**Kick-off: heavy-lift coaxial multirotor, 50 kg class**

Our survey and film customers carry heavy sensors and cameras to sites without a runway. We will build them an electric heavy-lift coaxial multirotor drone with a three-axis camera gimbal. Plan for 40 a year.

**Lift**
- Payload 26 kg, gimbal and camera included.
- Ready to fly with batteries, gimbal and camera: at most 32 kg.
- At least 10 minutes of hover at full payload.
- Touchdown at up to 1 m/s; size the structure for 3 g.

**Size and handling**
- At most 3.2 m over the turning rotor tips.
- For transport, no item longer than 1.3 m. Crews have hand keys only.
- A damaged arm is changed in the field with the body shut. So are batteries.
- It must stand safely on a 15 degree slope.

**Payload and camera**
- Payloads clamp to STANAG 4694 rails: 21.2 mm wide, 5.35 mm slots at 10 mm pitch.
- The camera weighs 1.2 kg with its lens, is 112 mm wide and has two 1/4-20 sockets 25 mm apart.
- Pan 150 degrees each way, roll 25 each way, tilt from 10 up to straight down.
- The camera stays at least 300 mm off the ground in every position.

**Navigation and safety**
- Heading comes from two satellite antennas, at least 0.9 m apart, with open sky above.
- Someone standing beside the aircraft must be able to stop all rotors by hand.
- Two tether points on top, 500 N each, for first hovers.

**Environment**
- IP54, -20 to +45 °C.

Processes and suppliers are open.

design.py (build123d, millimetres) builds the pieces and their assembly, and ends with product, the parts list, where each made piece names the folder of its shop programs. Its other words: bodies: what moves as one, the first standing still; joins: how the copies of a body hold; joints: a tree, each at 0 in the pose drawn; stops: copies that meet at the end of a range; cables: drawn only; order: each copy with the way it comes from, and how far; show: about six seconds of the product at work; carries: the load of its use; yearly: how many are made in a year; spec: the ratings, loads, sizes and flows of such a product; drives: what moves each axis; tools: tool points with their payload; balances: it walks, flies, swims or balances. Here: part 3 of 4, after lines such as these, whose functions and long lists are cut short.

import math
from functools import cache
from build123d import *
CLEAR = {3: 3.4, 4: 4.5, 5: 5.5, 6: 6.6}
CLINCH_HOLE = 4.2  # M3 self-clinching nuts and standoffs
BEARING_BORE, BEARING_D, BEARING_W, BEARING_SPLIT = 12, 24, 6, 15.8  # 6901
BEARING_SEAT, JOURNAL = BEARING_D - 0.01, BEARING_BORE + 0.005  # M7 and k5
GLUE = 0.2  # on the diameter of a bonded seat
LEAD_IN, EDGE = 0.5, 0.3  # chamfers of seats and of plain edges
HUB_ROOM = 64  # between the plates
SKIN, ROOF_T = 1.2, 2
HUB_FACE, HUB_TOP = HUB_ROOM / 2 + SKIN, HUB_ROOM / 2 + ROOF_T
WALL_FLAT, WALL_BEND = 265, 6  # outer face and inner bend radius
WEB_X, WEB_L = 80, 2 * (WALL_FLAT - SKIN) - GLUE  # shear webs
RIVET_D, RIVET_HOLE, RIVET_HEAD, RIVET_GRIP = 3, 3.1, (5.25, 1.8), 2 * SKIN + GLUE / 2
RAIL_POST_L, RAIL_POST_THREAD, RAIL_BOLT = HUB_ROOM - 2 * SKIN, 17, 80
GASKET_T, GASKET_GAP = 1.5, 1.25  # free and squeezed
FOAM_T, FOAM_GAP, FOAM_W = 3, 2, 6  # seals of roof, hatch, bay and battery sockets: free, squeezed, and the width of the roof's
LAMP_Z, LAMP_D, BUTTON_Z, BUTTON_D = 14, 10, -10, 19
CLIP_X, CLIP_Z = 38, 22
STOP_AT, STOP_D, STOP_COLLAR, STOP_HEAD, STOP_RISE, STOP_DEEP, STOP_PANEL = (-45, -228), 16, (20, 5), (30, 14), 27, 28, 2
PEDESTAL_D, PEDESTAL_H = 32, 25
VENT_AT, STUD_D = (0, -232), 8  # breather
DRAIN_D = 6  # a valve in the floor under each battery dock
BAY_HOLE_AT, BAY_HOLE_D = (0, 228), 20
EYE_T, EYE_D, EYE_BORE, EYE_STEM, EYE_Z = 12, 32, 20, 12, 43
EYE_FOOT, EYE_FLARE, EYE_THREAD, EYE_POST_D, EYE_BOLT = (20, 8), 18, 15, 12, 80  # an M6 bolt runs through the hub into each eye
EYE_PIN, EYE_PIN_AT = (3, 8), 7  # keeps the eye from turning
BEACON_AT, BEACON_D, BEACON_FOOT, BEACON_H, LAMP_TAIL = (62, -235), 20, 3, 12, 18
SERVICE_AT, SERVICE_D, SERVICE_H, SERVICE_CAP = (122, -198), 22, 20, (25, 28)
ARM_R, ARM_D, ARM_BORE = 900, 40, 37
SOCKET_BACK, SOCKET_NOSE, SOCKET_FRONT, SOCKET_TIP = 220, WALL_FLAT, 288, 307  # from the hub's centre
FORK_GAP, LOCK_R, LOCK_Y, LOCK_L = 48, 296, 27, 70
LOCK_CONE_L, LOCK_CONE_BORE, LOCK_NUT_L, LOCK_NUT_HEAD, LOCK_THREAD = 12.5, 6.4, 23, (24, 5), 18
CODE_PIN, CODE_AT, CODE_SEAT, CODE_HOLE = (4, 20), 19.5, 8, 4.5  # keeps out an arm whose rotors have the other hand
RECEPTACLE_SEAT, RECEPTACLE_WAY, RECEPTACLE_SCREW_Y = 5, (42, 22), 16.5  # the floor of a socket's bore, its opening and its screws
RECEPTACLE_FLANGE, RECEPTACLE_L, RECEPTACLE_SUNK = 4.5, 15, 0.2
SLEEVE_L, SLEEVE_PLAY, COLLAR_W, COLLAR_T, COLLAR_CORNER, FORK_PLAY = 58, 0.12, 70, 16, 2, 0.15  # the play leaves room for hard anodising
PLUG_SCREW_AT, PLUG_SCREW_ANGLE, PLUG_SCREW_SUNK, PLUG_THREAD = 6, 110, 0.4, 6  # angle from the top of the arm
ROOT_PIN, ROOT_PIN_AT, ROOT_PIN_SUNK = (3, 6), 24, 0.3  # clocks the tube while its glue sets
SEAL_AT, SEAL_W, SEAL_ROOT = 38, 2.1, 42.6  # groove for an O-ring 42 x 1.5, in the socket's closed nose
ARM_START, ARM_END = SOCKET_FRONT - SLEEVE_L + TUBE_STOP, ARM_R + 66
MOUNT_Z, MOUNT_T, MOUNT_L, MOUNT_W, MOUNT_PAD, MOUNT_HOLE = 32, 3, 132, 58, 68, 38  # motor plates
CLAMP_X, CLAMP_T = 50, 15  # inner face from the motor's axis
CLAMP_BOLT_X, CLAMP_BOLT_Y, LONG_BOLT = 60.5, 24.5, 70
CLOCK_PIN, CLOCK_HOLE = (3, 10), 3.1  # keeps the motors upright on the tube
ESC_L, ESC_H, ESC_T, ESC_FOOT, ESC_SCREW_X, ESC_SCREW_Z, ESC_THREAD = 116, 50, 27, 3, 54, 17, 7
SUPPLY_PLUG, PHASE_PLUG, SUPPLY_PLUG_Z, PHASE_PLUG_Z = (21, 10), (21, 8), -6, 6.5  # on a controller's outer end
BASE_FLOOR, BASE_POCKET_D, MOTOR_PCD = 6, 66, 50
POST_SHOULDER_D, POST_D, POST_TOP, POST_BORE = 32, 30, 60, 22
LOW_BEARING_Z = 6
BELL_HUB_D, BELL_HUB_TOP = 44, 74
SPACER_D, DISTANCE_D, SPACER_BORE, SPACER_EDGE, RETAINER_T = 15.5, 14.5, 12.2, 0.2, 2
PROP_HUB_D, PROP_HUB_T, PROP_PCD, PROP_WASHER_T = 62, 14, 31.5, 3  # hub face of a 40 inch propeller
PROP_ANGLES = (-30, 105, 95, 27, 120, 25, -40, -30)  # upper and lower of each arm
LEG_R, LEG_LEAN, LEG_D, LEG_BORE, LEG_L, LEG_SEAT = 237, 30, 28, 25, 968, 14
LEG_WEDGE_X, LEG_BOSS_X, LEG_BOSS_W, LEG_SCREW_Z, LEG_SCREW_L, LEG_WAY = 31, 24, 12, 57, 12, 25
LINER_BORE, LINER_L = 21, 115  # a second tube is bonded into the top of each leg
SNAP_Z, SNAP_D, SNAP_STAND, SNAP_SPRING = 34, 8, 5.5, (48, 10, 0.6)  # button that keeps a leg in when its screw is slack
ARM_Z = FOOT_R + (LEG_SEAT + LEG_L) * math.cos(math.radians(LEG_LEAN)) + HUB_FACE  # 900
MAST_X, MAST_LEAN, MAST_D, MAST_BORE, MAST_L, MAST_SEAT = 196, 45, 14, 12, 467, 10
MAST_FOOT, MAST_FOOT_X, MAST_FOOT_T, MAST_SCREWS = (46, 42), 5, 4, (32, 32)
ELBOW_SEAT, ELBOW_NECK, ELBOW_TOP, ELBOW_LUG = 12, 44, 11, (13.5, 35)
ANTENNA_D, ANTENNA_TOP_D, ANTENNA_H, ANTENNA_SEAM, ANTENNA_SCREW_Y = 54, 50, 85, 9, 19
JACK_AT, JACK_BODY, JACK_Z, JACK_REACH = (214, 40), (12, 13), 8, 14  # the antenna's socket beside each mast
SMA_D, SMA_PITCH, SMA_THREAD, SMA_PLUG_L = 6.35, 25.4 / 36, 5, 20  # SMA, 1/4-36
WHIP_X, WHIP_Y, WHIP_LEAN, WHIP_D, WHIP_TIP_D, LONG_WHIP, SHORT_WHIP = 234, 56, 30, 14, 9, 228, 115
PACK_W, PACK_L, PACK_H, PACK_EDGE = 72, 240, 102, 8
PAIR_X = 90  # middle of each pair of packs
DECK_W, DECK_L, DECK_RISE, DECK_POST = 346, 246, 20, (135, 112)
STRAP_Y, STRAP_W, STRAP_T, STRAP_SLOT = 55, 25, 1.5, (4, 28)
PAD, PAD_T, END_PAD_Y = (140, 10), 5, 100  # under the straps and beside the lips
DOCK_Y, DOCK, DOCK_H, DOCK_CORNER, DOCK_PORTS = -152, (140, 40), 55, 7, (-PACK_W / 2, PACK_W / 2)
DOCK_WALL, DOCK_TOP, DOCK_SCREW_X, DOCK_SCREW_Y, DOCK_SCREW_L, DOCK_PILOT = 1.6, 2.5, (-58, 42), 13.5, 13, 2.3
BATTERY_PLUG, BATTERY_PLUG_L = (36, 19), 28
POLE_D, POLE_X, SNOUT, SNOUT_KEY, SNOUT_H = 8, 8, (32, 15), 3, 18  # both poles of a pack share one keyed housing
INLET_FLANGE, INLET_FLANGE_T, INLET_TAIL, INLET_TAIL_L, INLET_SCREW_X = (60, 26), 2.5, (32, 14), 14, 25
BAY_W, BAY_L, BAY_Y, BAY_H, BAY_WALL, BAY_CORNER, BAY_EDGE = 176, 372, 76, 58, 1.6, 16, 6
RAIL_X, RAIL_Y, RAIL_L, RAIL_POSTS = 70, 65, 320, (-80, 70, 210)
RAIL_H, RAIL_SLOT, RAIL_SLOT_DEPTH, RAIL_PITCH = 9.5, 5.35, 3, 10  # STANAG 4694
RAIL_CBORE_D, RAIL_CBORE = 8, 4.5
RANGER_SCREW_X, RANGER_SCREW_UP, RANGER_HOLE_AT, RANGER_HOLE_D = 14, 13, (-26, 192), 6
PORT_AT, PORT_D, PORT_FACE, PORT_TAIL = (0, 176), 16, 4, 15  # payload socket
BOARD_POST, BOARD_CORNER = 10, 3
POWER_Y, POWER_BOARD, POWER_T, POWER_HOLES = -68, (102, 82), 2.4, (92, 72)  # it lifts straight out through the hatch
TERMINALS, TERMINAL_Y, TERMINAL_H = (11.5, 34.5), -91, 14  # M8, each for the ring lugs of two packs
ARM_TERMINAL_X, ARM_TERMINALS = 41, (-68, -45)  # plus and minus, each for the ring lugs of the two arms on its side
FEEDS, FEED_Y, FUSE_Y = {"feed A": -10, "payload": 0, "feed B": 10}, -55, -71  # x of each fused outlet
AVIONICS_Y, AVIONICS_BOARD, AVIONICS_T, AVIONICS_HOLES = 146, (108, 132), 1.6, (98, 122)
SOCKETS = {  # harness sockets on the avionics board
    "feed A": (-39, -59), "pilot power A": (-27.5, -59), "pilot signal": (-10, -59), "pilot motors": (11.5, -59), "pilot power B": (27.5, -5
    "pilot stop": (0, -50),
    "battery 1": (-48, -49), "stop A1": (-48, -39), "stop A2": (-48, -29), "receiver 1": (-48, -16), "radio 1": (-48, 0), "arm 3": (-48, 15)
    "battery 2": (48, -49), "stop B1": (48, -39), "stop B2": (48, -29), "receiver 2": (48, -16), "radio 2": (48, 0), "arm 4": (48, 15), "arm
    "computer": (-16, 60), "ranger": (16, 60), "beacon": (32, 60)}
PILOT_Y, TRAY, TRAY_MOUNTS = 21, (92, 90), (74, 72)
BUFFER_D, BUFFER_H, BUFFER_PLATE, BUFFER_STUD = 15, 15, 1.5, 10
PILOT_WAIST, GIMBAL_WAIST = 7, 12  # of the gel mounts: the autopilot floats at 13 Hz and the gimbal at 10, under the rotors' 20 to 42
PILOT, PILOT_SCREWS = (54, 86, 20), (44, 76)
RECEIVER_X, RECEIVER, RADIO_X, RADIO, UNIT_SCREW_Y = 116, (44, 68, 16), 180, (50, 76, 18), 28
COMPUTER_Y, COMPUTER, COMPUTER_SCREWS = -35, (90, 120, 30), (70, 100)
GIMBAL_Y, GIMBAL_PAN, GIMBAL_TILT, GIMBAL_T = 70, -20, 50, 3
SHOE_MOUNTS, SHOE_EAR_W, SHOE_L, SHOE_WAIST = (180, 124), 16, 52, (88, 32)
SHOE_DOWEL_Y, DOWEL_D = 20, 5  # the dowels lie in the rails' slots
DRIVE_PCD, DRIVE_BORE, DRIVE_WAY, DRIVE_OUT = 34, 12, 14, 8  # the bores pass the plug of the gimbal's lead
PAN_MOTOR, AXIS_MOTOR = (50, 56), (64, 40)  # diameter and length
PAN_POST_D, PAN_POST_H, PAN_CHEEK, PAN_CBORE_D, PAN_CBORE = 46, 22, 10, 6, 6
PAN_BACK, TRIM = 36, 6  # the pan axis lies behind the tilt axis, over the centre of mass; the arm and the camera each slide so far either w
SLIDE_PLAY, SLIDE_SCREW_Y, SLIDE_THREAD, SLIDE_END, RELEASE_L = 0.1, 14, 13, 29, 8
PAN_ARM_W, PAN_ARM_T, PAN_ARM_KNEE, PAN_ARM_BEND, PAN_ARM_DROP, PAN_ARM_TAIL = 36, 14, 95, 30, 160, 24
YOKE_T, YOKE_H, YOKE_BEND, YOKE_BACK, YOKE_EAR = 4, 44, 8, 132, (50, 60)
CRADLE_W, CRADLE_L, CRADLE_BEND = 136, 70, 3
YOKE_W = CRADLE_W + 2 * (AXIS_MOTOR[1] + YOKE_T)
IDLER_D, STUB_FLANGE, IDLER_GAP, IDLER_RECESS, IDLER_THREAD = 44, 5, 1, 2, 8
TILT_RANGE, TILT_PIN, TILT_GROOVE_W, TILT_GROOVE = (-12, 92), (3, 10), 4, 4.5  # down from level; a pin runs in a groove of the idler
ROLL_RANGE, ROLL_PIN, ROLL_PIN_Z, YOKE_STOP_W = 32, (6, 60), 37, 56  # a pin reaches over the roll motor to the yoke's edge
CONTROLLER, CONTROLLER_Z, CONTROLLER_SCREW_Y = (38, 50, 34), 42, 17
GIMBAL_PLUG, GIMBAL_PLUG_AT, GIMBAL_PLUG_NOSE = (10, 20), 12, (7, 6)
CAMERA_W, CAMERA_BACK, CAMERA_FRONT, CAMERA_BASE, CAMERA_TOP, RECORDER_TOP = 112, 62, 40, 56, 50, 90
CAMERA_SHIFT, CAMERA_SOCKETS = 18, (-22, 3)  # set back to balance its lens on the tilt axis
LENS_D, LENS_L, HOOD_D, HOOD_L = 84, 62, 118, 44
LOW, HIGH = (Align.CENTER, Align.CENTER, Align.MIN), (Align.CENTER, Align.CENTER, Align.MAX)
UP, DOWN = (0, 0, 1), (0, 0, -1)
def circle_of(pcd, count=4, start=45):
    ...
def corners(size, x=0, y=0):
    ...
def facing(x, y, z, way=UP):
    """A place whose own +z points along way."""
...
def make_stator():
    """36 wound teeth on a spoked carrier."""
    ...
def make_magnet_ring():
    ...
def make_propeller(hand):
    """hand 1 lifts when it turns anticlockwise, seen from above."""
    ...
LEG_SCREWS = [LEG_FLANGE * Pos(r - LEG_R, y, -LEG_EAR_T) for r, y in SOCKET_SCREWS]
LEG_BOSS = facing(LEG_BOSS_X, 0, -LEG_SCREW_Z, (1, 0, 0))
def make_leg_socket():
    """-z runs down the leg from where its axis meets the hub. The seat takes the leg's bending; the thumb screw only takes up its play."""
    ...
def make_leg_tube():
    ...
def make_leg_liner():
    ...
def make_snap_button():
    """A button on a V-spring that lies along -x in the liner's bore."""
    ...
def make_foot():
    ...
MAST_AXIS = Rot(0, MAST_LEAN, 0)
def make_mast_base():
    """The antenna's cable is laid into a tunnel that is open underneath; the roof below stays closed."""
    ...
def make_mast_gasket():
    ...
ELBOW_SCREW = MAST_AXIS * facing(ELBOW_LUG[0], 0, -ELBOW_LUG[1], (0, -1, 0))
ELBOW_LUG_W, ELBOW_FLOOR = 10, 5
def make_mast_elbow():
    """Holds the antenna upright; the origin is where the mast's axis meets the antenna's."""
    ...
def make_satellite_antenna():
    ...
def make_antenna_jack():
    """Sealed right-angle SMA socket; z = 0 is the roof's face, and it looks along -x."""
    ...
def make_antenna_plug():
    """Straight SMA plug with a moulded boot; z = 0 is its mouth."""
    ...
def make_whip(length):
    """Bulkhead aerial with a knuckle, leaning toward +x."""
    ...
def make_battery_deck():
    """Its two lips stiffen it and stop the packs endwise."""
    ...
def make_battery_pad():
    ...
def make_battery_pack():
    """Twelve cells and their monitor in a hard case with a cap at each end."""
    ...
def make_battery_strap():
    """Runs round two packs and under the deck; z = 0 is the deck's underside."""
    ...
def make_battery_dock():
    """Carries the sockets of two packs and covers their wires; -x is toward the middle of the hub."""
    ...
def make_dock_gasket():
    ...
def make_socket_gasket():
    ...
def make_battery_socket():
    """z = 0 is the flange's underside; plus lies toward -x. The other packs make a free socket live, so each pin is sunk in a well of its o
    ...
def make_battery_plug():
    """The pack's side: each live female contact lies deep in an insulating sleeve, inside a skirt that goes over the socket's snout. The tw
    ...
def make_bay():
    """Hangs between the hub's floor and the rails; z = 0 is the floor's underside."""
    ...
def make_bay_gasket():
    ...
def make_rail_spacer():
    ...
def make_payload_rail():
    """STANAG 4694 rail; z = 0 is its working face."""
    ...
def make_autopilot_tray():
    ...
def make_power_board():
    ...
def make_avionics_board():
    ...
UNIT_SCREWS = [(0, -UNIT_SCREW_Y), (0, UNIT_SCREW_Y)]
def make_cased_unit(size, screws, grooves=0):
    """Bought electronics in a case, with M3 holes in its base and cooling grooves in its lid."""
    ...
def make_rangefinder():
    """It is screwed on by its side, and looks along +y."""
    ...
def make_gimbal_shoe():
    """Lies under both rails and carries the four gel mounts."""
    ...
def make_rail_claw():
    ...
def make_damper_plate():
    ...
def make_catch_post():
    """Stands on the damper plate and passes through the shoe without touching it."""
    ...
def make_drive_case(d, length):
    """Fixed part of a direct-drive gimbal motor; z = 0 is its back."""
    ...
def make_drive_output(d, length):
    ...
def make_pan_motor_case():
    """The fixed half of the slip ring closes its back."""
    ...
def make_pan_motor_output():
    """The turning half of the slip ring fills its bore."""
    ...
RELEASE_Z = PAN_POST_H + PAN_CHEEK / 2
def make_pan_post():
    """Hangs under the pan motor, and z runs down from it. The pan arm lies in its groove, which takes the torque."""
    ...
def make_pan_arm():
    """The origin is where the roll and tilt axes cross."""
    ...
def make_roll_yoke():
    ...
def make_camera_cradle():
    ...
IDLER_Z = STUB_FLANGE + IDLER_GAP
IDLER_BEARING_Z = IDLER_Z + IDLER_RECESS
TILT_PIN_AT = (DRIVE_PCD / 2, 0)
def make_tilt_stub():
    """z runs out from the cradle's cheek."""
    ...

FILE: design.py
def tilt_groove():
    play = math.degrees((TILT_GROOVE_W - TILT_PIN[0]) / DRIVE_PCD)
    with BuildSketch() as groove:
        with BuildLine() as path:
            CenterArc((0, 0), DRIVE_PCD / 2, TILT_RANGE[0] + play, TILT_RANGE[1] - TILT_RANGE[0] - 2 * play)
        SlotArc(path.edge(), TILT_GROOVE_W)
    return groove.sketch


def make_idler_housing():
    b, end, seat, c = BEARING_SEAT / 2, AXIS_MOTOR[1], IDLER_BEARING_Z + BEARING_W, LEAD_IN
    with BuildPart() as housing:
        revolve(section([(b + c, IDLER_Z), (IDLER_D / 2 - c, IDLER_Z), (IDLER_D / 2, IDLER_Z + c), (IDLER_D / 2, end), (POST_BORE / 2, end),
                         (POST_BORE / 2, seat), (b, seat), (b, IDLER_Z + c)]), Axis.Z)
        with Locations(*[(x, y, end) for x, y in circle_of(DRIVE_PCD)]):
            add(tapped_hole(3, IDLER_THREAD), mode=Mode.SUBTRACT)
        extrude(Pos(0, 0, IDLER_Z) * tilt_groove(), TILT_GROOVE, dir=UP, mode=Mode.SUBTRACT)
    return housing.part


CONTROLLER_PORT = facing(0, CONTROLLER[1] / 2, GIMBAL_PLUG_AT, (0, 1, 0))


def make_gimbal_controller():
    with BuildPart() as controller:
        add(make_cased_unit(CONTROLLER[::-1], CONTROLLER_SCREWS))
        with Locations(CONTROLLER_PORT):
            Hole(GIMBAL_PLUG_NOSE[0] / 2, GIMBAL_PLUG_NOSE[1] + 0.2)
    return controller.part


def make_gimbal_plug():
    """Ends the slip ring's lead; z = 0 is the controller's face."""
    (d, length), (nose, sunk) = GIMBAL_PLUG, GIMBAL_PLUG_NOSE
    with BuildPart() as plug:
        revolve(section([(0, -sunk), (nose / 2 - LEAD_IN, -sunk), (nose / 2, LEAD_IN - sunk), (nose / 2, 0), (d / 2, 0), (d / 2, 0.6 * length), (nose / 2, length), (0, length)]), Axis.Z)
    return plug.part


def make_camera():
    """Box camera with a recorder on top; it looks along -y."""
    with BuildPart() as camera:
        with Locations((0, (CAMERA_BACK - CAMERA_FRONT) / 2, -CAMERA_BASE)):
            Box(CAMERA_W, CAMERA_BACK + CAMERA_FRONT, CAMERA_BASE + CAMERA_TOP, align=LOW)
        fillet(camera.edges(), 10)
        with BuildSketch(Plane.XY.offset(CAMERA_TOP)), Locations((10, 16)):
            RectangleRounded(70, 72, 8)
        with BuildSketch(Plane.XY.offset(RECORDER_TOP)), Locations((14, 28)):
            RectangleRounded(54, 62, 8)
        loft()
        with Locations((0, CAMERA_BACK, 0)):
            Box(84, 2, 60, mode=Mode.SUBTRACT)  # screen
        with Locations((-CAMERA_W / 2, 40, 0), (CAMERA_W / 2, 40, 0)), Locations(*[(0, 0, z) for z in range(-24, 25, 8)]):
            Box(3, 18, 3, mode=Mode.SUBTRACT)  # vents
        with Locations(facing(0, -CAMERA_FRONT, 0, (0, -1, 0))):
            Hole(42 / 2, 8)  # M42 lens mount
        with Locations(*[(x, y, -CAMERA_BASE) for x, y in CAMERA_SCREWS]):
            Hole(6.35 / 2, 7)  # 1/4-20 tripod sockets
    return camera.part


def make_lens():
    r, h, end = LENS_D / 2, HOOD_D / 2, LENS_L + HOOD_L
    with BuildPart() as lens:
        revolve(section([(0, -6), (21, -6), (21, 0), (r - 8, 0), (r - 8, 8), (r, 14), (r, 22), (r + 2, 22), (r + 2, 38), (r, 38), (r, 44), (r + 2, 44),
                         (r + 2, 56), (r + 4, LENS_L), (h - 2, end - 14), (h, end), (h - 2, end), (h - 4, end - 13), (r, LENS_L + 3), (r - 6, LENS_L + 3),
                         (r - 6, LENS_L), (0, LENS_L)]), Axis.Z)
    return lens.part


def make_front_glass():
    with BuildPart() as glass:
        with BuildSketch(Plane.XZ):
            with BuildLine():
                rim = LENS_D / 2 - 6
                Polyline((0, LENS_L + 9), (0, LENS_L), (rim, LENS_L), (rim, LENS_L + 2))
                TangentArc((0, LENS_L + 9), (rim, LENS_L + 2), tangent=(1, 0))
            make_face()
        revolve(axis=Axis.Z)
    return glass.part


# ================================================================ standard parts
def hexagon(across, z=0):
    with BuildSketch(Plane.XY.offset(z)) as sketch:
        RegularPolygon(across / 2, 6, major_radius=False)
    return sketch.sketch


def shank(d, length):
    return [(0, -length), (0.38 * d, -length), (d / 2, 0.12 * d - length), (d / 2, 0)]


@cache
def make_cap_screw(d, length):
    head, key = {3: (5.5, 2.5), 4: (7, 3), 5: (8.5, 4), 6: (10, 5)}[d]
    with BuildPart() as screw:
        revolve(section([*shank(d, length), (head / 2, 0), (head / 2, 0.9 * d), (head / 2 - 0.1 * d, d), (0, d)]), Axis.Z)
        extrude(hexagon(key, d), -0.55 * d, mode=Mode.SUBTRACT)
    return screw.part

@cache
def make_button_screw(d, length):
    head, height, key = {3: (5.7, 1.65, 2), 4: (7.6, 2.2, 2.5), 5: (9.5, 2.75, 3), 6.35: (11.1, 3.35, 4)}[d]
    with BuildPart() as screw:
        with BuildSketch(Plane.XZ):
            with BuildLine():
                Polyline((0.22 * head, height), (0, height), *shank(d, length), (head / 2, 0), (head / 2, 0.15 * height))
                RadiusArc((head / 2, 0.15 * height), (0.22 * head, height), -0.6 * head)
            make_face()
        revolve(axis=Axis.Z)
        extrude(hexagon(key, height), -0.6 * height, mode=Mode.SUBTRACT)
    return screw.part


def make_sunk_screw(length):
    """ISO 10642 M3; z = 0 is the top of its head."""
    with BuildPart() as screw:
        revolve(section([*shank(3, length)[:-1], (3 / 2, (3 - SUNK_HEAD_D) / 2), (SUNK_HEAD_D / 2, 0), (0, 0)]), Axis.Z)
        extrude(hexagon(2), -1.1, mode=Mode.SUBTRACT)
    return screw.part


def make_rivet():
    """Solid, as it is set through a wall and a web; z = 0 is the wall's face."""
    r, (head, crown) = RIVET_D / 2, RIVET_HEAD
    dome = ((head / 2) ** 2 + crown ** 2) / (2 * crown)
    with BuildPart() as rivet:
        with BuildSketch(Plane.XZ):
            with BuildLine():
                Polyline((head / 2, 0), (r, 0), (r, -RIVET_GRIP), (head / 2, -RIVET_GRIP))
                RadiusArc((head / 2, -RIVET_GRIP), (0, -RIVET_GRIP - crown), dome)
                Line((0, -RIVET_GRIP - crown), (0, crown))
                RadiusArc((0, crown), (head / 2, 0), dome)
            make_face()
        revolve(axis=Axis.Z)
    return rivet.part


def make_tapping_screw():
    with BuildPart() as screw:
        revolve(section([(0, -DOCK_SCREW_L), (0.3, -DOCK_SCREW_L), (1.45, 2.3 - DOCK_SCREW_L), (1.45, 0), (2.75, 0), (2.75, 1.4), (1.8, 2.4), (0, 2.4)]), Axis.Z)
        with Locations((0, 0, 2.4)), PolarLocations(0, 2, angular_range=180):
            Box(2.8, 0.7, 2.6, mode=Mode.SUBTRACT)
    return screw.part


@cache
def make_thumb_screw(d, length, collar=1.5):
    """The collar's height is given in diameters; the low form has none."""
    rise = collar * d
    with BuildPart() as screw:
        revolve(section([*shank(d, length), *([(d, 0), (d, rise)] if collar else []), (2 * d, rise), (2 * d, rise + 0.8 * d), (0, rise + 0.8 * d)]), Axis.Z)
        with Locations((0, 0, rise + 0.5 * d)), PolarLocations(2 * d, 24):
            Box(0.7, 0.7, 1.2 * d, rotation=(0, 0, 45), mode=Mode.SUBTRACT)
    return screw.part


@cache
def make_nut(d, across, height, collar=0):
    with BuildPart() as nut:
        extrude(hexagon(across), height)
        if collar:
            with Locations((0, 0, height)):
                Cone(0.47 * across, 0.4 * across, collar, align=LOW)
        Hole(d / 2)
    return nut.part


def make_pin(d, length):
    with BuildPart() as pin:
        Cylinder(d / 2, length, align=LOW)
        chamfer(pin.edges().filter_by(GeomType.CIRCLE), d / 10)
    return pin.part


def make_clinch_nut():
    with BuildPart() as nut:
        revolve(section([(1.5, -0.9), (CLINCH_HOLE / 2, -0.9), (CLINCH_HOLE / 2, 0), (3.15, 0), (3.15, 1.5), (1.5, 1.5)]), Axis.Z)
    return nut.part


@cache
def make_bearing_ring(bore, d):
    with BuildPart() as ring:
        revolve(bush(d, bore, 0, BEARING_W), Axis.Z)
    return ring.part


def make_o_ring():
    with BuildPart() as ring:
        Torus((42 + 1.5) / 2, 1.5 / 2)
    return ring.part


def make_grommet(hole, bore, d, flange, panel=1.5):
    with BuildPart() as grommet:
        with Locations((0, 0, flange / 2), (0, 0, -panel - flange / 2)):
            Cylinder(d / 2, flange)
        fillet(grommet.edges().filter_by(GeomType.CIRCLE), 0.4 * flange)
        Cylinder(hole / 2, panel, align=HIGH)
        Hole(bore / 2)
        fillet(grommet.faces().filter_by(GeomType.CYLINDER).sort_by(lambda face: face.radius)[0].edges().filter_by(GeomType.CIRCLE), 0.2 * flange)
    return grommet.part


def make_cable_bush(length):
    r, b = (DRIVE_WAY - GLUE) / 2, DRIVE_WAY / 2 - 1.5
    with BuildPart() as sleeve:
        revolve(section([(b + 1, 1.5), (r + 1.5, 1.5), (r + 1.5, 0), (r, 0), (r, 0.5 - length), (r - 0.5, -length), (b, -length), (b, 0.5)]), Axis.Z)
    return sleeve.part


def make_drain_valve():
    """Rubber duckbill; z = 0 is the floor's upper face, and its lips point down."""
    r, barb, neck = DRAIN_D / 2, DRAIN_D / 2 + 0.5, -SKIN - 2
    with BuildPart() as valve:
        revolve(section([(r - 1, 0.5), (r + 2, 0.5), (r + 2, 0), (r, 0), (r, -SKIN), (barb, -SKIN), (r - 0.2, neck), (r - 0.2, neck - DRAIN_D), (0, neck - DRAIN_D), (0, neck), (r - 1, neck)]), Axis.Z)
        extrude(section([(-r, neck), (-0.5, neck - DRAIN_D), (0.5, neck - DRAIN_D), (r, neck), (DRAIN_D, neck), (DRAIN_D, 1), (-DRAIN_D, 1), (-DRAIN_D, neck)]), DRAIN_D, both=True, mode=Mode.INTERSECT)
    return valve.part


def make_damper_end():
    with BuildPart() as plate:
        revolve(section([*shank(4, BUFFER_STUD), (BUFFER_D / 2 - 0.3, 0), (BUFFER_D / 2 - 0.3, BUFFER_PLATE), (0, BUFFER_PLATE)]), Axis.Z)
    return plate.part


def make_gel_body(waist):
    r, low, high = BUFFER_D / 2, BUFFER_PLATE, BUFFER_H - BUFFER_PLATE
    with BuildPart() as gel:
        with BuildSketch(Plane.XZ):
            with BuildLine():
                Polyline((r, low + 1), (r, low), (0, low), (0, high), (r, high), (r, high - 1))
                ThreePointArc((r, high - 1), (waist / 2, BUFFER_H / 2), (r, low + 1))
            make_face()
        revolve(axis=Axis.Z)
    return gel.part


def make_panel_fitting(thread, depth, head, height, bore=0, bore_depth=0):
    """Body of a lamp, button, vent or socket that a nut holds in a panel; z = 0 is the panel's face."""
    with BuildPart() as body:
        revolve(section([(0, -depth), (thread / 2 - 0.5, -depth), (thread / 2, 0.5 - depth), (thread / 2, 0), (head / 2, 0), (head / 2, height - 0.8),
                         (head / 2 - 0.8, height), (0, height)]), Axis.Z)
        if bore:
            with Locations((0, 0, height)):
                Hole(bore / 2, bore_depth)
    return body.part


def make_lens_cap(d, z0, z1, edge=1.5):
    """A lamp's lens or a button's face."""
    with BuildPart() as cap:
        with Locations((0, 0, z0)):
            Cylinder(d / 2, z1 - z0, align=LOW)
        fillet(cap.edges().sort_by(Axis.Z)[-1], edge)
    return cap.part


def make_stop_mushroom():
    with BuildPart() as knob:
        with Locations((0, 0, STOP_RISE)):
            Cylinder(STOP_HEAD[0] / 2, STOP_HEAD[1], align=HIGH)
        fillet(knob.edges().sort_by(Axis.Z)[-1], STOP_HEAD[1] / 2)
        with Locations((0, 0, STOP_COLLAR[1] - 0.8)):
            Cylinder(13.1 / 2, STOP_HEAD[1], align=LOW)
    return knob.part


def make_service_cap():
    """Ribbed dust cap with an M12 spigot."""
    d, height = SERVICE_CAP
    with BuildPart() as cap:
        Cylinder(d / 2, height, align=LOW)
        fillet(cap.edges().sort_by(Axis.Z)[-1], 4)
        with Locations((0, 0, 4)), PolarLocations(d / 2, 12):
            Box(1.6, 2.5, height, align=LOW, mode=Mode.SUBTRACT)
        Cylinder(12 / 2, 7, align=HIGH)
    return cap.part


def make_payload_plug():
    """Angled M12 plug; the cable leaves toward -y."""
    with BuildPart() as plug:
        revolve(section([(0, 7), (6, 7), (6, 0), (8, 0), (8, -7), (6.5, -7), (6.5, -19), (5, -21), (0, -21)]), Axis.Z)
        with Locations(facing(0, 0, -15, (0, -1, 0))):
            Cone(5.5, 4, 26, align=LOW)
    return plug.part


def make_cable_clip():
    """Nylon P-clip; its loop lies 12 toward +x of the screw."""
    with BuildPart() as clip:
        with BuildSketch(Plane.XZ):
            with Locations((3.5, 1.2)):
                Rectangle(17, 2.4)
            with Locations((12, 3.2)):
                Circle(3.2)
                Circle(2, mode=Mode.SUBTRACT)
        extrude(amount=5, both=True)
        Hole(CLEAR[4] / 2)
    return clip.part


# ================================================================ places
FLIP, OUTWARD = Rot(180, 0, 0), Rot(0, 90, 0)
HUB = Pos(0, 0, ARM_Z)
BELLY, FLOOR = HUB * Pos(0, 0, -HUB_FACE), HUB * Pos(0, 0, -HUB_ROOM / 2)
CEILING, ROOF = HUB * Pos(0, 0, HUB_ROOM / 2), HUB * Pos(0, 0, HUB_TOP)
ARMS = [HUB * Rot(0, 0, a) for a in ARM_ANGLES]
TIPS = [arm * Pos(ARM_R, 0, 0) * turn for arm in ARMS for turn in (Rot(), FLIP)]  # upper and lower side of each arm's tip
MOTORS = [tip * Pos(0, 0, MOUNT_Z) for tip in TIPS]
ROTORS = [Pos(m.position) * Rot(0, 0, a) * (FLIP if k % 2 else Rot()) for k, (m, a) in enumerate(zip(MOTORS, PROP_ANGLES))]
HANDS = [1 if (k // 2 + k) % 2 == 0 else -1 for k in range(8)]  # 1 turns anticlockwise
PROPS = [r * Pos(0, 0, BELL_HUB_TOP + PROP_HUB_T / 2) * (FLIP if k % 2 else Rot()) for k, r in enumerate(ROTORS)]
WASHERS = [r * Pos(0, 0, BELL_HUB_TOP + PROP_HUB_T) for r in ROTORS]
BEARINGS = [m * Pos(0, 0, z) for m in MOTORS for z in (LOW_BEARING_Z, TOP_BEARING_Z)]
CLAMPS = [tip * Location(Plane((s * CLAMP_X, 0, 0), x_dir=(0, s, 0), z_dir=(s, 0, 0))) for tip in TIPS[::2] for s in (-1, 1)]
ESCS = [tip * Pos(0, MOUNT_W / 2, 0) * Rot(-90, 0, 0) for tip in TIPS]
SLEEVES = [arm * Pos(SOCKET_FRONT - SLEEVE_L, 0, 0) * OUTWARD for arm in ARMS]
RECEPTACLES = [arm * Pos(SOCKET_BACK + RECEPTACLE_SEAT, 0, 0) for arm in ARMS]
ARM_HANDS = HANDS[::2]
ESC_PLUGS = [[esc * port for esc in ESCS] for port in ESC_PORTS]
LEGS = [arm * Pos(LEG_R, 0, -HUB_FACE) * Rot(0, -LEG_LEAN, 0) for arm in ARMS]
MASTS = [ROOF * Rot(0, 0, a) * Pos(MAST_X, 0, GASKET_GAP) for a in (0, 180)]
ELBOWS = [m * MAST_AXIS * Pos(0, 0, MAST_SEAT + MAST_L + ELBOW_SEAT) * Rot(0, -MAST_LEAN, 0) for m in MASTS]
JACKS_AT = [ROOF * Rot(0, 0, a) * Pos(*JACK_AT) for a in (0, 180)]
WEBS = [HUB * Location(Plane((s * (WEB_X + SKIN / 2), 0, 0), x_dir=(0, 1, 0), z_dir=(-s, 0, 0))) for s in (-1, 1)]
WHIPS = [BELLY * Pos(x, y) * Rot(0, 0, 180 * (x < 0)) for x, y in WHIP_HOLES]
DECK = ROOF * Pos(0, 0, DECK_RISE)
STRAPS = [DECK * Pos(x, y) for x, y in corners((2 * PAIR_X, 2 * STRAP_Y))]
PACKS = [DECK * Pos(s * PAIR_X + t * PACK_W / 2, 0, SKIN + PAD_T) for s in (-1, 1) for t in (-1, 1)]
DOCKS = [ROOF * Pos(s * PAIR_X, DOCK_Y, GASKET_GAP) * Rot(0, 0, 180 * (s < 0)) for s in (-1, 1)]
INLETS = [ROOF * Pos(s * PAIR_X + x, DOCK_Y, GASKET_GAP + DOCK_H + FOAM_GAP) for s in (-1, 1) for x in DOCK_PORTS]
PANEL, BACK_PANEL = [HUB * Rot(0, 0, a) * Pos(0, -WALL_FLAT, 0) * Rot(90, 0, 0) for a in (0, 180)]
LAMP, BUTTON, STOP = PANEL * Pos(0, LAMP_Z), PANEL * Pos(0, BUTTON_Z), ROOF * Pos(*STOP_AT, PEDESTAL_H)
BEACON, SERVICE = ROOF * Pos(*BEACON_AT), ROOF * Pos(*SERVICE_AT)
CLIPS = [PANEL * Pos(s * CLIP_X, CLIP_Z, -SKIN) * FLIP * Rot(0, 0, 90) for s in (-1, 1)]
POWER, AVIONICS = BELLY * Pos(0, POWER_Y, BOARD_POST), BELLY * Pos(0, AVIONICS_Y, BOARD_POST)
TRAY_AT = FLOOR * Pos(0, PILOT_Y, BUFFER_H)
KEEL = BELLY * Pos(0, 0, -BAY_H)
RAILS = [KEEL * Pos(s * RAIL_X, RAIL_Y, -RAIL_H) for s in (-1, 1)]
PORT = KEEL * Pos(*PORT_AT) * FLIP
RANGER_AT = BELLY * RANGER_SEAT
SHOE = KEEL * Pos(0, GIMBAL_Y, -RAIL_H - GIMBAL_T)
HANGER = SHOE * Pos(0, 0, -BUFFER_H - GIMBAL_T)
CLAWS = [SHOE * Pos(s * RAIL_X, 0, GIMBAL_T) * Rot(0, 0, a) for s in (-1, 1) for a in (180, 0)]
DAMPERS = [FLOOR * Pos(x, y) for x, y in PILOT_MOUNTS]
GEL_MOUNTS = [SHOE * Pos(x, y, -BUFFER_H) for x, y in corners(SHOE_MOUNTS)]
BOTH_ENDS = (Pos(), Pos(0, 0, BUFFER_H) * FLIP)
PAN_OUTPUT = HANGER * Rot(0, 0, GIMBAL_PAN) * FLIP
PAN_POST = PAN_OUTPUT * Pos(0, 0, PAN_MOTOR[1])
GIMBAL = HANGER * Rot(0, 0, GIMBAL_PAN) * Pos(0, -PAN_BACK, -PAN_MOTOR[1] - PAN_POST_H - PAN_ARM_T / 2 - PAN_ARM_DROP)
CRADLE = GIMBAL * Rot(GIMBAL_TILT, 0, 0)
CAMERA = CRADLE * Pos(0, CAMERA_SHIFT, 0)
ROLL_MOTOR = GIMBAL * Pos(0, ROLL_Y, 0) * Rot(90, 0, 0)
TILT_CASE, TILT_OUTPUT = [frame * Pos(YOKE_T - YOKE_W / 2, 0, 0) * OUTWARD for frame in (GIMBAL, CRADLE)]
IDLER, STUB = [frame * Pos(CRADLE_W / 2, 0, 0) * OUTWARD for frame in (GIMBAL, CRADLE)]
CONTROLLER_AT = GIMBAL * Pos(YOKE_W / 2 - YOKE_T, 3, CONTROLLER_Z) * Rot(0, -90, 0)
LENS = CAMERA * Pos(0, -CAMERA_FRONT, 0) * Rot(90, 0, 0)


def on(frames, points, z=0, way=UP):
    """Places at the points of each frame, z above it."""
    return [frame * facing(x, y, z, way) for frame in (frames if isinstance(frames, list) else [frames]) for x, y in points]


def copies(piece, places):
    return [place * piece for place in places]


CENTRE, DRIVE_SCREWS = [(0, 0)], circle_of(DRIVE_PCD)

if __name__ == "__main__":
    assembly = Compound(children=[
        BELLY * make_hub_floor(),  # Hub floor-1
        CEILING * make_hub_roof(),  # Hub roof-1
        HUB * make_lamp_wall(),  # Lamp wall-1
        HUB * Rot(0, 0, 180) * make_back_wall(),  # Back wall-1
        *copies(make_side_wall(), [HUB * Rot(0, 0, a) for a in (90, 270)]),  # Side wall
        *copies(make_button_screw(3, 8), [arm * place * Pos(0, 0, SKIN) for arm in ARMS for place in WALL_THREADS]),  # Wall screw
        *copies(make_shear_web(), WEBS),  # Shear web
        *copies(make_rivet(), on([PANEL, BACK_PANEL], RIVETS)),  # Web rivet
        *copies(make_rail_post(), on(FLOOR, RAIL_POINTS, SKIN)),  # Rail post
        *copies(make_button_screw(4, 10), on(ROOF, RAIL_POINTS)),  # Rail post screw
        *copies(make_standoff(), on(FLOOR, POSTS)),  # Standoff
        *copies(make_button_screw(4, 8), on(BELLY, POSTS, 0, DOWN) + on(ROOF, CORNER_POSTS)),  # Standoff screw
        CEILING * Pos(0, 0, -FOAM_T) * make_roof_gasket(),  # Roof gasket-1
        *copies(make_eye_post(), on(FLOOR, EYES)),  # Eye post
        *copies(make_cap_screw(6, EYE_BOLT), on(BELLY, EYES, 0, DOWN)),  # Eye bolt
        *copies(make_pin(*EYE_PIN), on(CEILING, EYE_PINS)),  # Eye pin
        *copies(make_tether_eye(), [ROOF * Pos(x - EYE_T / 2, y) * Plane.YZ.location for x, y in EYES]),  # Tether eye
        ROOF * make_hatch_gasket(),  # Hatch gasket-1
        ROOF * Pos(0, 0, FOAM_GAP) * make_hatch(),  # Hatch-1
        *copies(make_tube(CLINCH_HOLE, 3, ROOF_T + FOAM_GAP), on(CEILING, HATCH_SCREWS)),  # Hatch stop
        *copies(make_clinch_nut(), on(CEILING, MAST_HOLES, 0, DOWN)),  # Clinch nut
        *copies(make_button_screw(3, 6), on(ROOF, HATCH_SCREWS, FOAM_GAP + SKIN)),  # Hatch screw
        BELLY * Pos(*VENT_AT) * FLIP * make_panel_fitting(STUD_D, 8, 13, 4, 5, 1),  # Breather-1
        *copies(make_nut(8, 13, 4), on(FLOOR, WHIP_HOLES + [VENT_AT]) + on(CEILING, JACKS, 0, DOWN)),  # Bulkhead nut
        *copies(make_drain_valve(), on(FLOOR, DOCK_SLOTS)),  # Drain valve
        FLOOR * Pos(*BAY_HOLE_AT) * make_grommet(BAY_HOLE_D, 15, 25, 2),  # Floor grommet-1

        LAMP * make_panel_fitting(LAMP_D, LAMP_TAIL, 13, 2, 9, 3),  # Lamp-1
        LAMP * make_lens_cap(9, -1, 4),  # Lamp lens-1
        BEACON * make_panel_fitting(LAMP_D, LAMP_TAIL, BEACON_D, BEACON_FOOT, BEACON_D - 2, 2),  # Beacon-1
        BEACON * make_lens_cap(BEACON_D - 2, BEACON_FOOT - 2, BEACON_H, 7),  # Beacon lens-1
        *copies(make_nut(LAMP_D, 13, 2.5), on(LAMP, CENTRE, -SKIN, DOWN) + on(BEACON, CENTRE, -ROOF_T, DOWN)),  # Lamp nut
        SERVICE * make_panel_fitting(PORT_D, PORT_TAIL, SERVICE_D, SERVICE_H, 12, 9),  # Service socket-1
        SERVICE * Pos(0, 0, SERVICE_H) * make_service_cap(),  # Service cap-1
        SERVICE * facing(0, 0, -ROOF_T, DOWN) * make_nut(PORT_D, 19, 3),  # Service socket nut-1
        BUTTON * make_panel_fitting(BUTTON_D, 30, 22, 2, 17, 5),  # Arming button-1
        BUTTON * make_lens_cap(16.8, -0.5, 3),  # Arming button face-1
        BUTTON * facing(0, 0, -SKIN, DOWN) * make_nut(BUTTON_D, 22, 3),  # Arming button nut-1
        ROOF * Pos(*STOP_AT) * make_stop_pedestal(),  # Stop pedestal-1
        STOP * make_panel_fitting(STOP_D, STOP_DEEP, *STOP_COLLAR, 13.4, 5),  # Stop switch-1
        STOP * make_stop_mushroom(),  # Stop mushroom-1
        STOP * facing(0, 0, -STOP_PANEL, DOWN) * make_tube(20, STOP_D, 4),  # Stop switch nut-1
        *copies(make_cable_clip(), CLIPS),  # Cable clip
        *copies(make_button_screw(4, 10), on(CLIPS, CENTRE, -SKIN, DOWN)),  # Clip screw
        *copies(make_nut(4, 7, 3.2, 1.8), on(CLIPS, CENTRE, 2.4)),  # Clip nut

        *copies(make_arm_socket(), ARMS),  # Arm socket
        *copies(make_button_screw(5, 10), on(ROOF, SOCKET_HOLES)),  # Socket screw
        *copies(make_arm_receptacle(), RECEPTACLES),  # Arm receptacle
        *copies(make_sunk_screw(10), [seat * facing(RECEPTACLE_FLANGE - RECEPTACLE_SUNK, y, z, (1, 0, 0)) for seat in RECEPTACLES for y, z in RECEPTACLE_SCREWS]),  # Receptacle screw
        *copies(make_pin(*CODE_PIN), [arm * CODE_HOLES[hand] * Pos(0, 0, -CODE_SEAT) for arm, hand in zip(ARMS, ARM_HANDS)]),  # Coding pin
        *copies(make_lock_cone(), on(ARMS, LOCKS, LOCK_Z)),  # Lock cone
        *copies(make_cap_screw(6, LOCK_L), on(ARMS, LOCKS, LOCK_Z + LOCK_CONE_L)),  # Lock bolt
        *copies(make_lock_nut(), on(ARMS, LOCKS, -LOCK_Z, DOWN)),  # Lock nut
        *copies(make_root_sleeve_ccw(), SLEEVES[::2]),  # Root sleeve CCW
        *copies(make_root_sleeve_cw(), SLEEVES[1::2]),  # Root sleeve CW
        *copies(make_pin(*ROOT_PIN), [sleeve * ROOT_PIN_HOLE * Pos(0, 0, -ROOT_PIN[1] - ROOT_PIN_SUNK) for sleeve in SLEEVES]),  # Root pin
        *copies(make_o_ring(), on(SLEEVES, CENTRE, SEAL_AT + SEAL_W / 2)),  # Root seal
        *copies(make_arm_plug(), [arm * Pos(SOCKET_FRONT - SLEEVE_L, 0, 0) for arm in ARMS]),  # Arm plug
        *copies(make_sunk_screw(10), [sleeve * screw * Pos(0, 0, -PLUG_SCREW_SUNK) for sleeve in SLEEVES for screw in PLUG_SCREWS]),  # Plug screw
        *copies(make_arm_tube(), [arm * Pos(ARM_START, 0, 0) * OUTWARD for arm in ARMS]),  # Arm tube
        *copies(make_crush_insert(), [arm * Pos(ARM_END, 0, 0) * OUTWARD for arm in ARMS]),  # Crush insert
        *copies(make_arm_cap(), [arm * Pos(ARM_END, 0, 0) for arm in ARMS]),  # Arm cap
        *copies(make_tube_clamp(), CLAMPS),  # Tube clamp
        *copies(make_pin(*CLOCK_PIN), [clamp * CLAMP_PIN * Pos(0, 0, (ARM_BORE - MOUNT_W) / 2) for clamp in CLAMPS]),  # Clamp pin
        *copies(make_motor_plate(), [m * Pos(0, 0, -MOUNT_T) for m in MOTORS]),  # Motor plate
        *copies(make_cap_screw(4, LONG_BOLT), on(MOTORS[::2], CLAMP_BOLTS)),  # Clamp bolt
        *copies(make_nut(4, 7, 3.2, 1.8), on(MOTORS[1::2], CLAMP_BOLTS)),  # Clamp nut
        *copies(make_speed_controller(), ESCS),  # Speed controller
        *copies(make_cap_screw(3, 8), on(ESCS, ESC_SCREWS, ESC_FOOT)),  # Controller screw
        *copies(make_controller_plug(SUPPLY_PLUG, 2), ESC_PLUGS[0]),  # Supply plug
        *copies(make_controller_plug(PHASE_PLUG, 3), ESC_PLUGS[1]),  # Phase plug

        *copies(make_motor_base(), MOTORS),  # Motor base
        *copies(make_button_screw(4, 8), on(MOTORS, circle_of(MOTOR_PCD), -MOUNT_T, DOWN)),  # Motor screw
        *copies(make_stator(), MOTORS),  # Stator
        *copies(make_bearing_ring(BEARING_SPLIT + 0.1, BEARING_D), BEARINGS + on(IDLER, CENTRE, IDLER_BEARING_Z)),  # Bearing outer ring
        *copies(make_bearing_ring(BEARING_BORE, BEARING_SPLIT), BEARINGS + on(IDLER, CENTRE, IDLER_BEARING_Z)),  # Bearing inner ring
        *copies(make_motor_bell(), ROTORS),  # Motor bell
        *copies(make_magnet_ring(), ROTORS),  # Magnet ring
        *copies(make_motor_shaft(), ROTORS),  # Motor shaft
        *copies(make_distance_sleeve(), ROTORS),  # Distance sleeve
        *copies(make_shaft_retainer(), ROTORS),  # Shaft retainer
        *copies(make_button_screw(5, 10), on(ROTORS, CENTRE, LOW_BEARING_Z - RETAINER_T, DOWN)),  # Retainer screw
        *copies(make_propeller(1), [p for p, hand in zip(PROPS, HANDS) if hand > 0]),  # Propeller CCW
        *copies(make_propeller(-1), [p for p, hand in zip(PROPS, HANDS) if hand < 0]),  # Propeller CW
        *copies(make_propeller_washer(), WASHERS),  # Propeller washer
        *copies(make_button_screw(4, 25), on(WASHERS, circle_of(PROP_PCD), PROP_WASHER_T)),  # Propeller screw

        *copies(make_leg_socket(), LEGS),  # Leg socket
        *copies(make_cap_screw(5, 14), [leg * screw * FLIP for leg in LEGS for screw in LEG_SCREWS]),  # Leg socket screw
        *copies(make_thumb_screw(5, LEG_SCREW_L, 0), [leg * LEG_BOSS * Pos(0, 0, LEG_D / 2 + LEG_SCREW_L - LEG_BOSS_X) for leg in LEGS]),  # Leg thumb screw
        *copies(make_leg_tube(), on(LEGS, CENTRE, -LEG_SEAT - LEG_L)),  # Leg tube
        *copies(make_leg_liner(), on(LEGS, CENTRE, -LEG_SEAT - LINER_L)),  # Leg liner
        *copies(make_snap_button(), [leg * Location(Plane((0, 0, -SNAP_Z), x_dir=UP, z_dir=(0, -1, 0))) for leg in LEGS]),  # Snap button
        *copies(make_foot(), on(LEGS, CENTRE, -LEG_SEAT - LEG_L)),  # Foot

        *copies(make_mast_gasket(), [m * Pos(0, 0, -GASKET_GAP) for m in MASTS]),  # Mast gasket
        *copies(make_mast_base(), MASTS),  # Mast base
        *copies(make_cap_screw(3, 10), on(ROOF, MAST_HOLES, GASKET_GAP + MAST_FOOT_T)),  # Mast screw
        *copies(make_tube(MAST_D, MAST_BORE, MAST_L), [m * MAST_AXIS * Pos(0, 0, MAST_SEAT) for m in MASTS]),  # Mast tube
        *copies(make_mast_elbow(), ELBOWS),  # Mast elbow
        *copies(make_cap_screw(3, 16), on([e * ELBOW_SCREW for e in ELBOWS], CENTRE, ELBOW_LUG_W / 2)),  # Elbow screw
        *copies(make_nut(3, 5.5, 2.4, 1.6), on([e * ELBOW_SCREW for e in ELBOWS], CENTRE, -ELBOW_LUG_W / 2, DOWN)),  # Elbow nut
        *copies(make_satellite_antenna(), on(ELBOWS, CENTRE, ELBOW_TOP)),  # Satellite antenna
        *copies(make_cap_screw(3, 10), on(ELBOWS, [(0, -ANTENNA_SCREW_Y), (0, ANTENNA_SCREW_Y)], ELBOW_TOP - ELBOW_FLOOR, DOWN)),  # Antenna screw

        *copies(make_antenna_jack(), JACKS_AT),  # Antenna jack
        *copies(make_antenna_plug(), [jack * facing(SMA_THREAD - JACK_REACH, 0, JACK_Z, (-1, 0, 0)) for jack in JACKS_AT]),  # Antenna plug
        *copies(make_whip(LONG_WHIP), WHIPS[:2]),  # Long whip
        *copies(make_whip(SHORT_WHIP), WHIPS[2:]),  # Short whip

        *copies(make_tube(8, 4.3, DECK_RISE), on(ROOF, DECK_POSTS)),  # Deck spacer
        DECK * make_battery_deck(),  # Battery deck-1
        *copies(make_button_screw(4, 30), on(DECK, DECK_POSTS, SKIN)),  # Deck screw
        *copies(make_battery_pad(), on(STRAPS, CENTRE, SKIN) + on(DECK, corners((2 * PAIR_X, 2 * END_PAD_Y)), SKIN)),  # Battery pad
        *copies(make_battery_pack(), PACKS),  # Battery pack
        *copies(make_battery_strap(), STRAPS),  # Battery strap
        *copies(make_dock_gasket(), on(DOCKS, CENTRE, -GASKET_GAP)),  # Dock gasket
        *copies(make_battery_dock(), DOCKS),  # Battery dock
        *copies(make_tapping_screw(), on(CEILING, DOCK_HOLES, 0, DOWN) + on(INLETS, INLET_SCREWS, INLET_FLANGE_T)),  # Dock screw
        *copies(make_socket_gasket(), on(INLETS, CENTRE, -FOAM_GAP)),  # Socket gasket
        *copies(make_battery_socket(), INLETS),  # Battery socket
        *copies(make_battery_plug(), on(INLETS, CENTRE, INLET_FLANGE_T)),  # Battery plug

        *copies(make_tube(CLINCH_HOLE, 3, BOARD_POST), on(BELLY, BOARD_HOLES)),  # Board post
        POWER * make_power_board(),  # Power board-1
        AVIONICS * make_avionics_board(),  # Avionics board-1
        *copies(make_button_screw(3, 6), on(POWER, corners(POWER_HOLES), POWER_T) + on(AVIONICS, corners(AVIONICS_HOLES), AVIONICS_T)),  # Board screw
        *copies(make_gel_body(PILOT_WAIST), DAMPERS),  # Damper rubber
        *copies(make_damper_end(), [d * end for d in DAMPERS for end in BOTH_ENDS]),  # Damper end
        TRAY_AT * make_autopilot_tray(),  # Autopilot tray-1
        *copies(make_nut(4, 7, 3.2, 1.8), on(BELLY, PILOT_MOUNTS, 0, DOWN) + on(TRAY_AT, corners(TRAY_MOUNTS), SKIN)),  # Damper nut
        TRAY_AT * Pos(0, 0, SKIN) * make_cased_unit(PILOT, corners(PILOT_SCREWS)),  # Autopilot-1
        *copies(make_cased_unit(RECEIVER, UNIT_SCREWS), on(FLOOR, [(-RECEIVER_X, 0), (RECEIVER_X, 0)])),  # Satellite receiver
        *copies(make_cased_unit(RADIO, UNIT_SCREWS, 8), on(FLOOR, [(-RADIO_X, 0), (RADIO_X, 0)])),  # Radio
        KEEL * Pos(0, COMPUTER_Y, BAY_WALL) * make_cased_unit(COMPUTER, corners(COMPUTER_SCREWS), 15),  # Companion computer-1
        RANGER_AT * make_rangefinder(),  # Rangefinder-1
        *copies(make_button_screw(3, 6), on(TRAY_AT, corners(PILOT_SCREWS), 0, DOWN) + on(BELLY, UNIT_HOLES, 0, DOWN)
                + on(KEEL, corners(COMPUTER_SCREWS, 0, COMPUTER_Y), 0, DOWN) + on(RANGER_AT, RANGER_SCREWS, -BAY_WALL, DOWN)),  # Unit screw

        BELLY * Pos(0, 0, -FOAM_T) * make_bay_gasket(),  # Bay gasket-1
        BELLY * make_bay(),  # Bay-1
        KEEL * Pos(*RANGER_HOLE_AT, BAY_WALL - 0.15) * make_grommet(RANGER_HOLE_D, 4, 9, 1.5),  # Bay grommet-1
        PORT * make_panel_fitting(PORT_D, PORT_TAIL, 20, PORT_FACE, 12, 9),  # Payload socket-1
        PORT * facing(0, 0, -BAY_WALL, DOWN) * make_nut(PORT_D, 19, 3),  # Payload socket nut-1
        KEEL * Pos(*PORT_AT, -PORT_FACE) * make_payload_plug(),  # Payload plug-1
        *copies(make_rail_spacer(), on(KEEL, RAIL_POINTS)),  # Rail spacer
        *copies(make_payload_rail(), RAILS),  # Payload rail
        *copies(make_cap_screw(4, RAIL_BOLT), on(KEEL, RAIL_POINTS, RAIL_CBORE - RAIL_H, DOWN)),  # Rail bolt

        SHOE * make_gimbal_shoe(),  # Gimbal shoe-1
        *copies(make_pin(DOWEL_D, 5), on(SHOE, SHOE_DOWELS)),  # Shoe dowel
        *copies(make_rail_claw(), CLAWS),  # Rail claw
        *copies(make_cap_screw(4, 10), on(SHOE, CLAW_SCREWS, 0, DOWN)),  # Claw screw
        HANGER * make_damper_plate(),  # Damper plate-1
        *copies(make_gel_body(GIMBAL_WAIST), GEL_MOUNTS),  # Gel mount body
        *copies(make_damper_end(), [mount * end for mount in GEL_MOUNTS for end in BOTH_ENDS]),  # Gel mount end
        *copies(make_nut(4, 7, 3.2, 1.8), on(SHOE, corners(SHOE_MOUNTS), GIMBAL_T) + on(HANGER, corners(SHOE_MOUNTS), 0, DOWN)),  # Gel mount nut
        *copies(make_catch_post(), on(HANGER, CATCHES, GIMBAL_T)),  # Catch post
        *copies(make_button_screw(4, 8), on(HANGER, CATCHES, 0, DOWN)),  # Catch screw
        HANGER * FLIP * make_pan_motor_case(),  # Pan motor case-1
        PAN_OUTPUT * make_pan_motor_output(),  # Pan motor output-1
        PAN_POST * make_pan_post(),  # Pan post-1
        GIMBAL * make_pan_arm(),  # Pan arm-1
        ROLL_MOTOR * facing(0, 0, -PAN_ARM_T, DOWN) * make_cable_bush(PAN_ARM_T + 0.5),  # Cable bush-1
        ROLL_MOTOR * Pos(0, 0, AXIS_MOTOR[1] + YOKE_T) * make_cable_bush(YOKE_T),  # Yoke bush-1
        PAN_POST * facing(PAN_ARM_W / 2 + RELEASE_L, 0, RELEASE_Z, (1, 0, 0)) * make_thumb_screw(4, RELEASE_L),  # Release screw-1
        *copies(make_button_screw(5, 25), on(PAN_POST, SLIDE_SCREWS, PAN_POST_H + PAN_ARM_T)),  # Slide screw
        GIMBAL * facing(0, ROLL_Y + PAN_ARM_T, ROLL_PIN_Z, (0, -1, 0)) * make_pin(*ROLL_PIN),  # Roll pin-1
        *copies(make_cap_screw(3, 20), on(PAN_POST, DRIVE_SCREWS, PAN_POST_H - PAN_CBORE)),  # Post screw
        *copies(make_button_screw(3, 18), on(ROLL_MOTOR, DRIVE_SCREWS, -PAN_ARM_T, DOWN)),  # Roll motor screw
        *copies(make_drive_case(*AXIS_MOTOR), [ROLL_MOTOR, TILT_CASE]),  # Gimbal motor case
        *copies(make_drive_output(*AXIS_MOTOR), [ROLL_MOTOR, TILT_OUTPUT]),  # Gimbal motor output
        GIMBAL * make_roll_yoke(),  # Roll yoke-1
        IDLER * make_idler_housing(),  # Idler housing-1
        CONTROLLER_AT * make_gimbal_controller(),  # Gimbal controller-1
        CONTROLLER_AT * CONTROLLER_PORT * make_gimbal_plug(),  # Gimbal plug-1
        CRADLE * make_camera_cradle(),  # Camera cradle-1
        STUB * make_tilt_stub(),  # Tilt stub-1
        STUB * Pos(TILT_PIN_AT) * make_pin(*TILT_PIN),  # Tilt pin-1
        *copies(make_button_screw(3, 8), on(HANGER, DRIVE_SCREWS, GIMBAL_T) + on(ROLL_MOTOR, DRIVE_SCREWS, AXIS_MOTOR[1] + YOKE_T)
                + on(TILT_CASE, DRIVE_SCREWS, -YOKE_T, DOWN) + on(IDLER, DRIVE_SCREWS, AXIS_MOTOR[1] + YOKE_T) + on(CONTROLLER_AT, CONTROLLER_SCREWS, -YOKE_T, DOWN)
                + on(TILT_OUTPUT, DRIVE_SCREWS, AXIS_MOTOR[1] + GIMBAL_T) + on(STUB, DRIVE_SCREWS, -GIMBAL_T, DOWN)),  # Gimbal screw
        CAMERA * make_camera(),  # Camera-1
        LENS * make_lens(),  # Lens-1
        LENS * make_front_glass(),  # Lens glass-1
        *copies(make_button_screw(6.35, 8), on(CAMERA, CAMERA_SCREWS, -CAMERA_BASE - GIMBAL_T, DOWN)),  # Camera screw
    ])

# ================================================================ harness
RED, BLACK = "#a81c20 plastic", "black rubber"


def lead(d, finish, frame, points, bodies=None, bend=3.2):
    """A cable through the corners given in frame, bent to a radius of so many diameters."""
    bodies = bodies or ["frame"] * len(points)
    p = [(frame * Pos(point)).position for point in points]
    runs = [b - a for a, b in zip(p, p[1:])]
    ways = [run.normalized() for run in runs]
    turns = [0, *[math.radians(a.get_angle(b)) for a, b in zip(ways, ways[1:])], 0]
    wants = [turn and max(bend * d * math.tan(turn / 2), 4) for turn in turns]
    room = [min(1, run.length / max(a + b, 0.01)) for run, a, b in zip(runs, wants, wants[1:])]
    marks = [(bodies[0], p[0], ways[0])]
    for k in range(1, len(p) - 1):
        cut, before, after = wants[k] * min(room[k - 1], room[k]), ways[k - 1], ways[k]
        middle = p[k] + (after - before).normalized() * cut * math.tan(turns[k] / 4)
        marks += [(bodies[k], p[k] - before * cut, before), (bodies[k], middle, (before + after).normalized()), (bodies[k], p[k] + after * cut, after)]
    marks.append((bodies[-1], p[-1], ways[-1]))
    marks = [m for m, following in zip(marks, marks[1:]) if (following[1] - m[1]).length > 1] + marks[-1:]
    return {"d": d, "finish": finish, "through": [[body, [round(v, 2) for v in at], [round(v, 4) for v in way]] for body, at, way in marks]}


def from_socket(name, z, *points):
    """Up from a socket of the avionics board to the height z, then on through the points, at that height unless they have their own."""
    x, y = SOCKETS[name][0], AVIONICS_Y + SOCKETS[name][1]
    return [(x, y, BOARD_POST + AVIONICS_T + 5 - HUB_FACE), (x, y, z), *[(*point, z)[:3] for point in points]]


PAD_Z, FLOOR_Z, KEEL_Z = BOARD_POST + POWER_T - HUB_FACE, -HUB_ROOM / 2, -HUB_FACE - BAY_H  # from the hub's middle
ARM_INLET = (SOCKET_BACK + RECEPTACLE_SEAT - RECEPTACLE_L) / math.sqrt(2)


def power_cables():
    """From each pack through its plug and the dock to the power board, and from there to the arms and the avionics. Every 8 AWG lead ends on the board in a sleeved ring lug."""
    pack_top, dock_top = HUB_TOP + DECK_RISE + SKIN + PAD_T + PACK_H, HUB_TOP + GASKET_GAP + DOCK_H + FOAM_GAP
    plug, tail, lug = dock_top + INLET_FLANGE_T + BATTERY_PLUG_L, dock_top - INLET_TAIL_L, PAD_Z + TERMINAL_H + 1
    (plus, _), (minus, _), _ = ARM_CONTACTS
    cables = []
    for s, side in ((-1, "1"), (1, "2")):
        for port in DOCK_PORTS:
            x = s * PAIR_X + port
            for d, colour, start, back, rise, pole in ((6.5, RED, -4, -98, 23, -POLE_X), (6.5, BLACK, -24, -85, 33, POLE_X), (3, BLACK, 6, -104, 12, 0)):
                cables.append(lead(d, colour, HUB, [(x + start, back, pack_top), (x + start, back, pack_top + rise), (x + pole, DOCK_Y, pack_top + rise), (x + pole, DOCK_Y, plug)]))
        near, far = [PAIR_X + port for port in DOCK_PORTS]
        for pole, terminal, slot in zip((-1, 1), TERMINALS, (50.5, 65)):
            colour, x0, x1 = RED if s * pole < 0 else BLACK, s * (near + pole * POLE_X), s * (far + pole * POLE_X)
            ends, lane = [(s * (terminal + k), TERMINAL_Y, lug) for k in (-4, 4)], DOCK_Y - 7 * pole
            cables += [lead(6.5, colour, HUB, [(x0, DOCK_Y, tail), (x0, DOCK_Y, lug + 3), ends[0]]),
                       lead(6.5, colour, HUB, [(x1, DOCK_Y, tail), (x1, lane, 57), (s * slot, lane, 57), (s * slot, lane, lug + 3 - 12 * (pole > 0)), ends[1]])]
        cables += [
            lead(3, BLACK, HUB, [(s * x, DOCK_Y - 6, z) for x, z in ((near, tail), (near, tail - 11), (far, tail - 11), (far, tail))]),
            lead(3, BLACK, HUB, from_socket("battery " + side, 22, (s * 42, 60), (s * 42, DOCK_Y + 7), (s * 42, DOCK_Y + 7, 60), (s * near, DOCK_Y + 5, 70), (s * near, DOCK_Y + 5, tail)))]
        ways = {(plus, -1): [(64, -98, 6), (112, -112, plus)], (minus, -1): [(59, -60, -9), (60, -96, -9), (112, -112, minus)],
                (plus, 1): [(54, -52, plus), (58, 80, plus), (104, 104, plus)], (minus, 1): [(56, -14, minus), (58, 80, minus), (104, 104, minus)]}
        for y, z, colour in zip(ARM_TERMINALS, (plus, minus), (RED, BLACK)):
            for t in (-1, 1):
                way = [(ARM_TERMINAL_X, y + 4 * t, lug), *ways[z, t], (ARM_INLET, t * ARM_INLET, z)]
                cables.append(lead(6.5, colour, HUB, [(s * x, *rest) for x, *rest in way]))
    for name in ("feed A", "feed B"):
        cables.append(lead(4, RED, HUB, from_socket(name, 16, (FEEDS[name], 66), (FEEDS[name], FEED_Y), (FEEDS[name], FEED_Y, PAD_Z + 10))))
    return cables
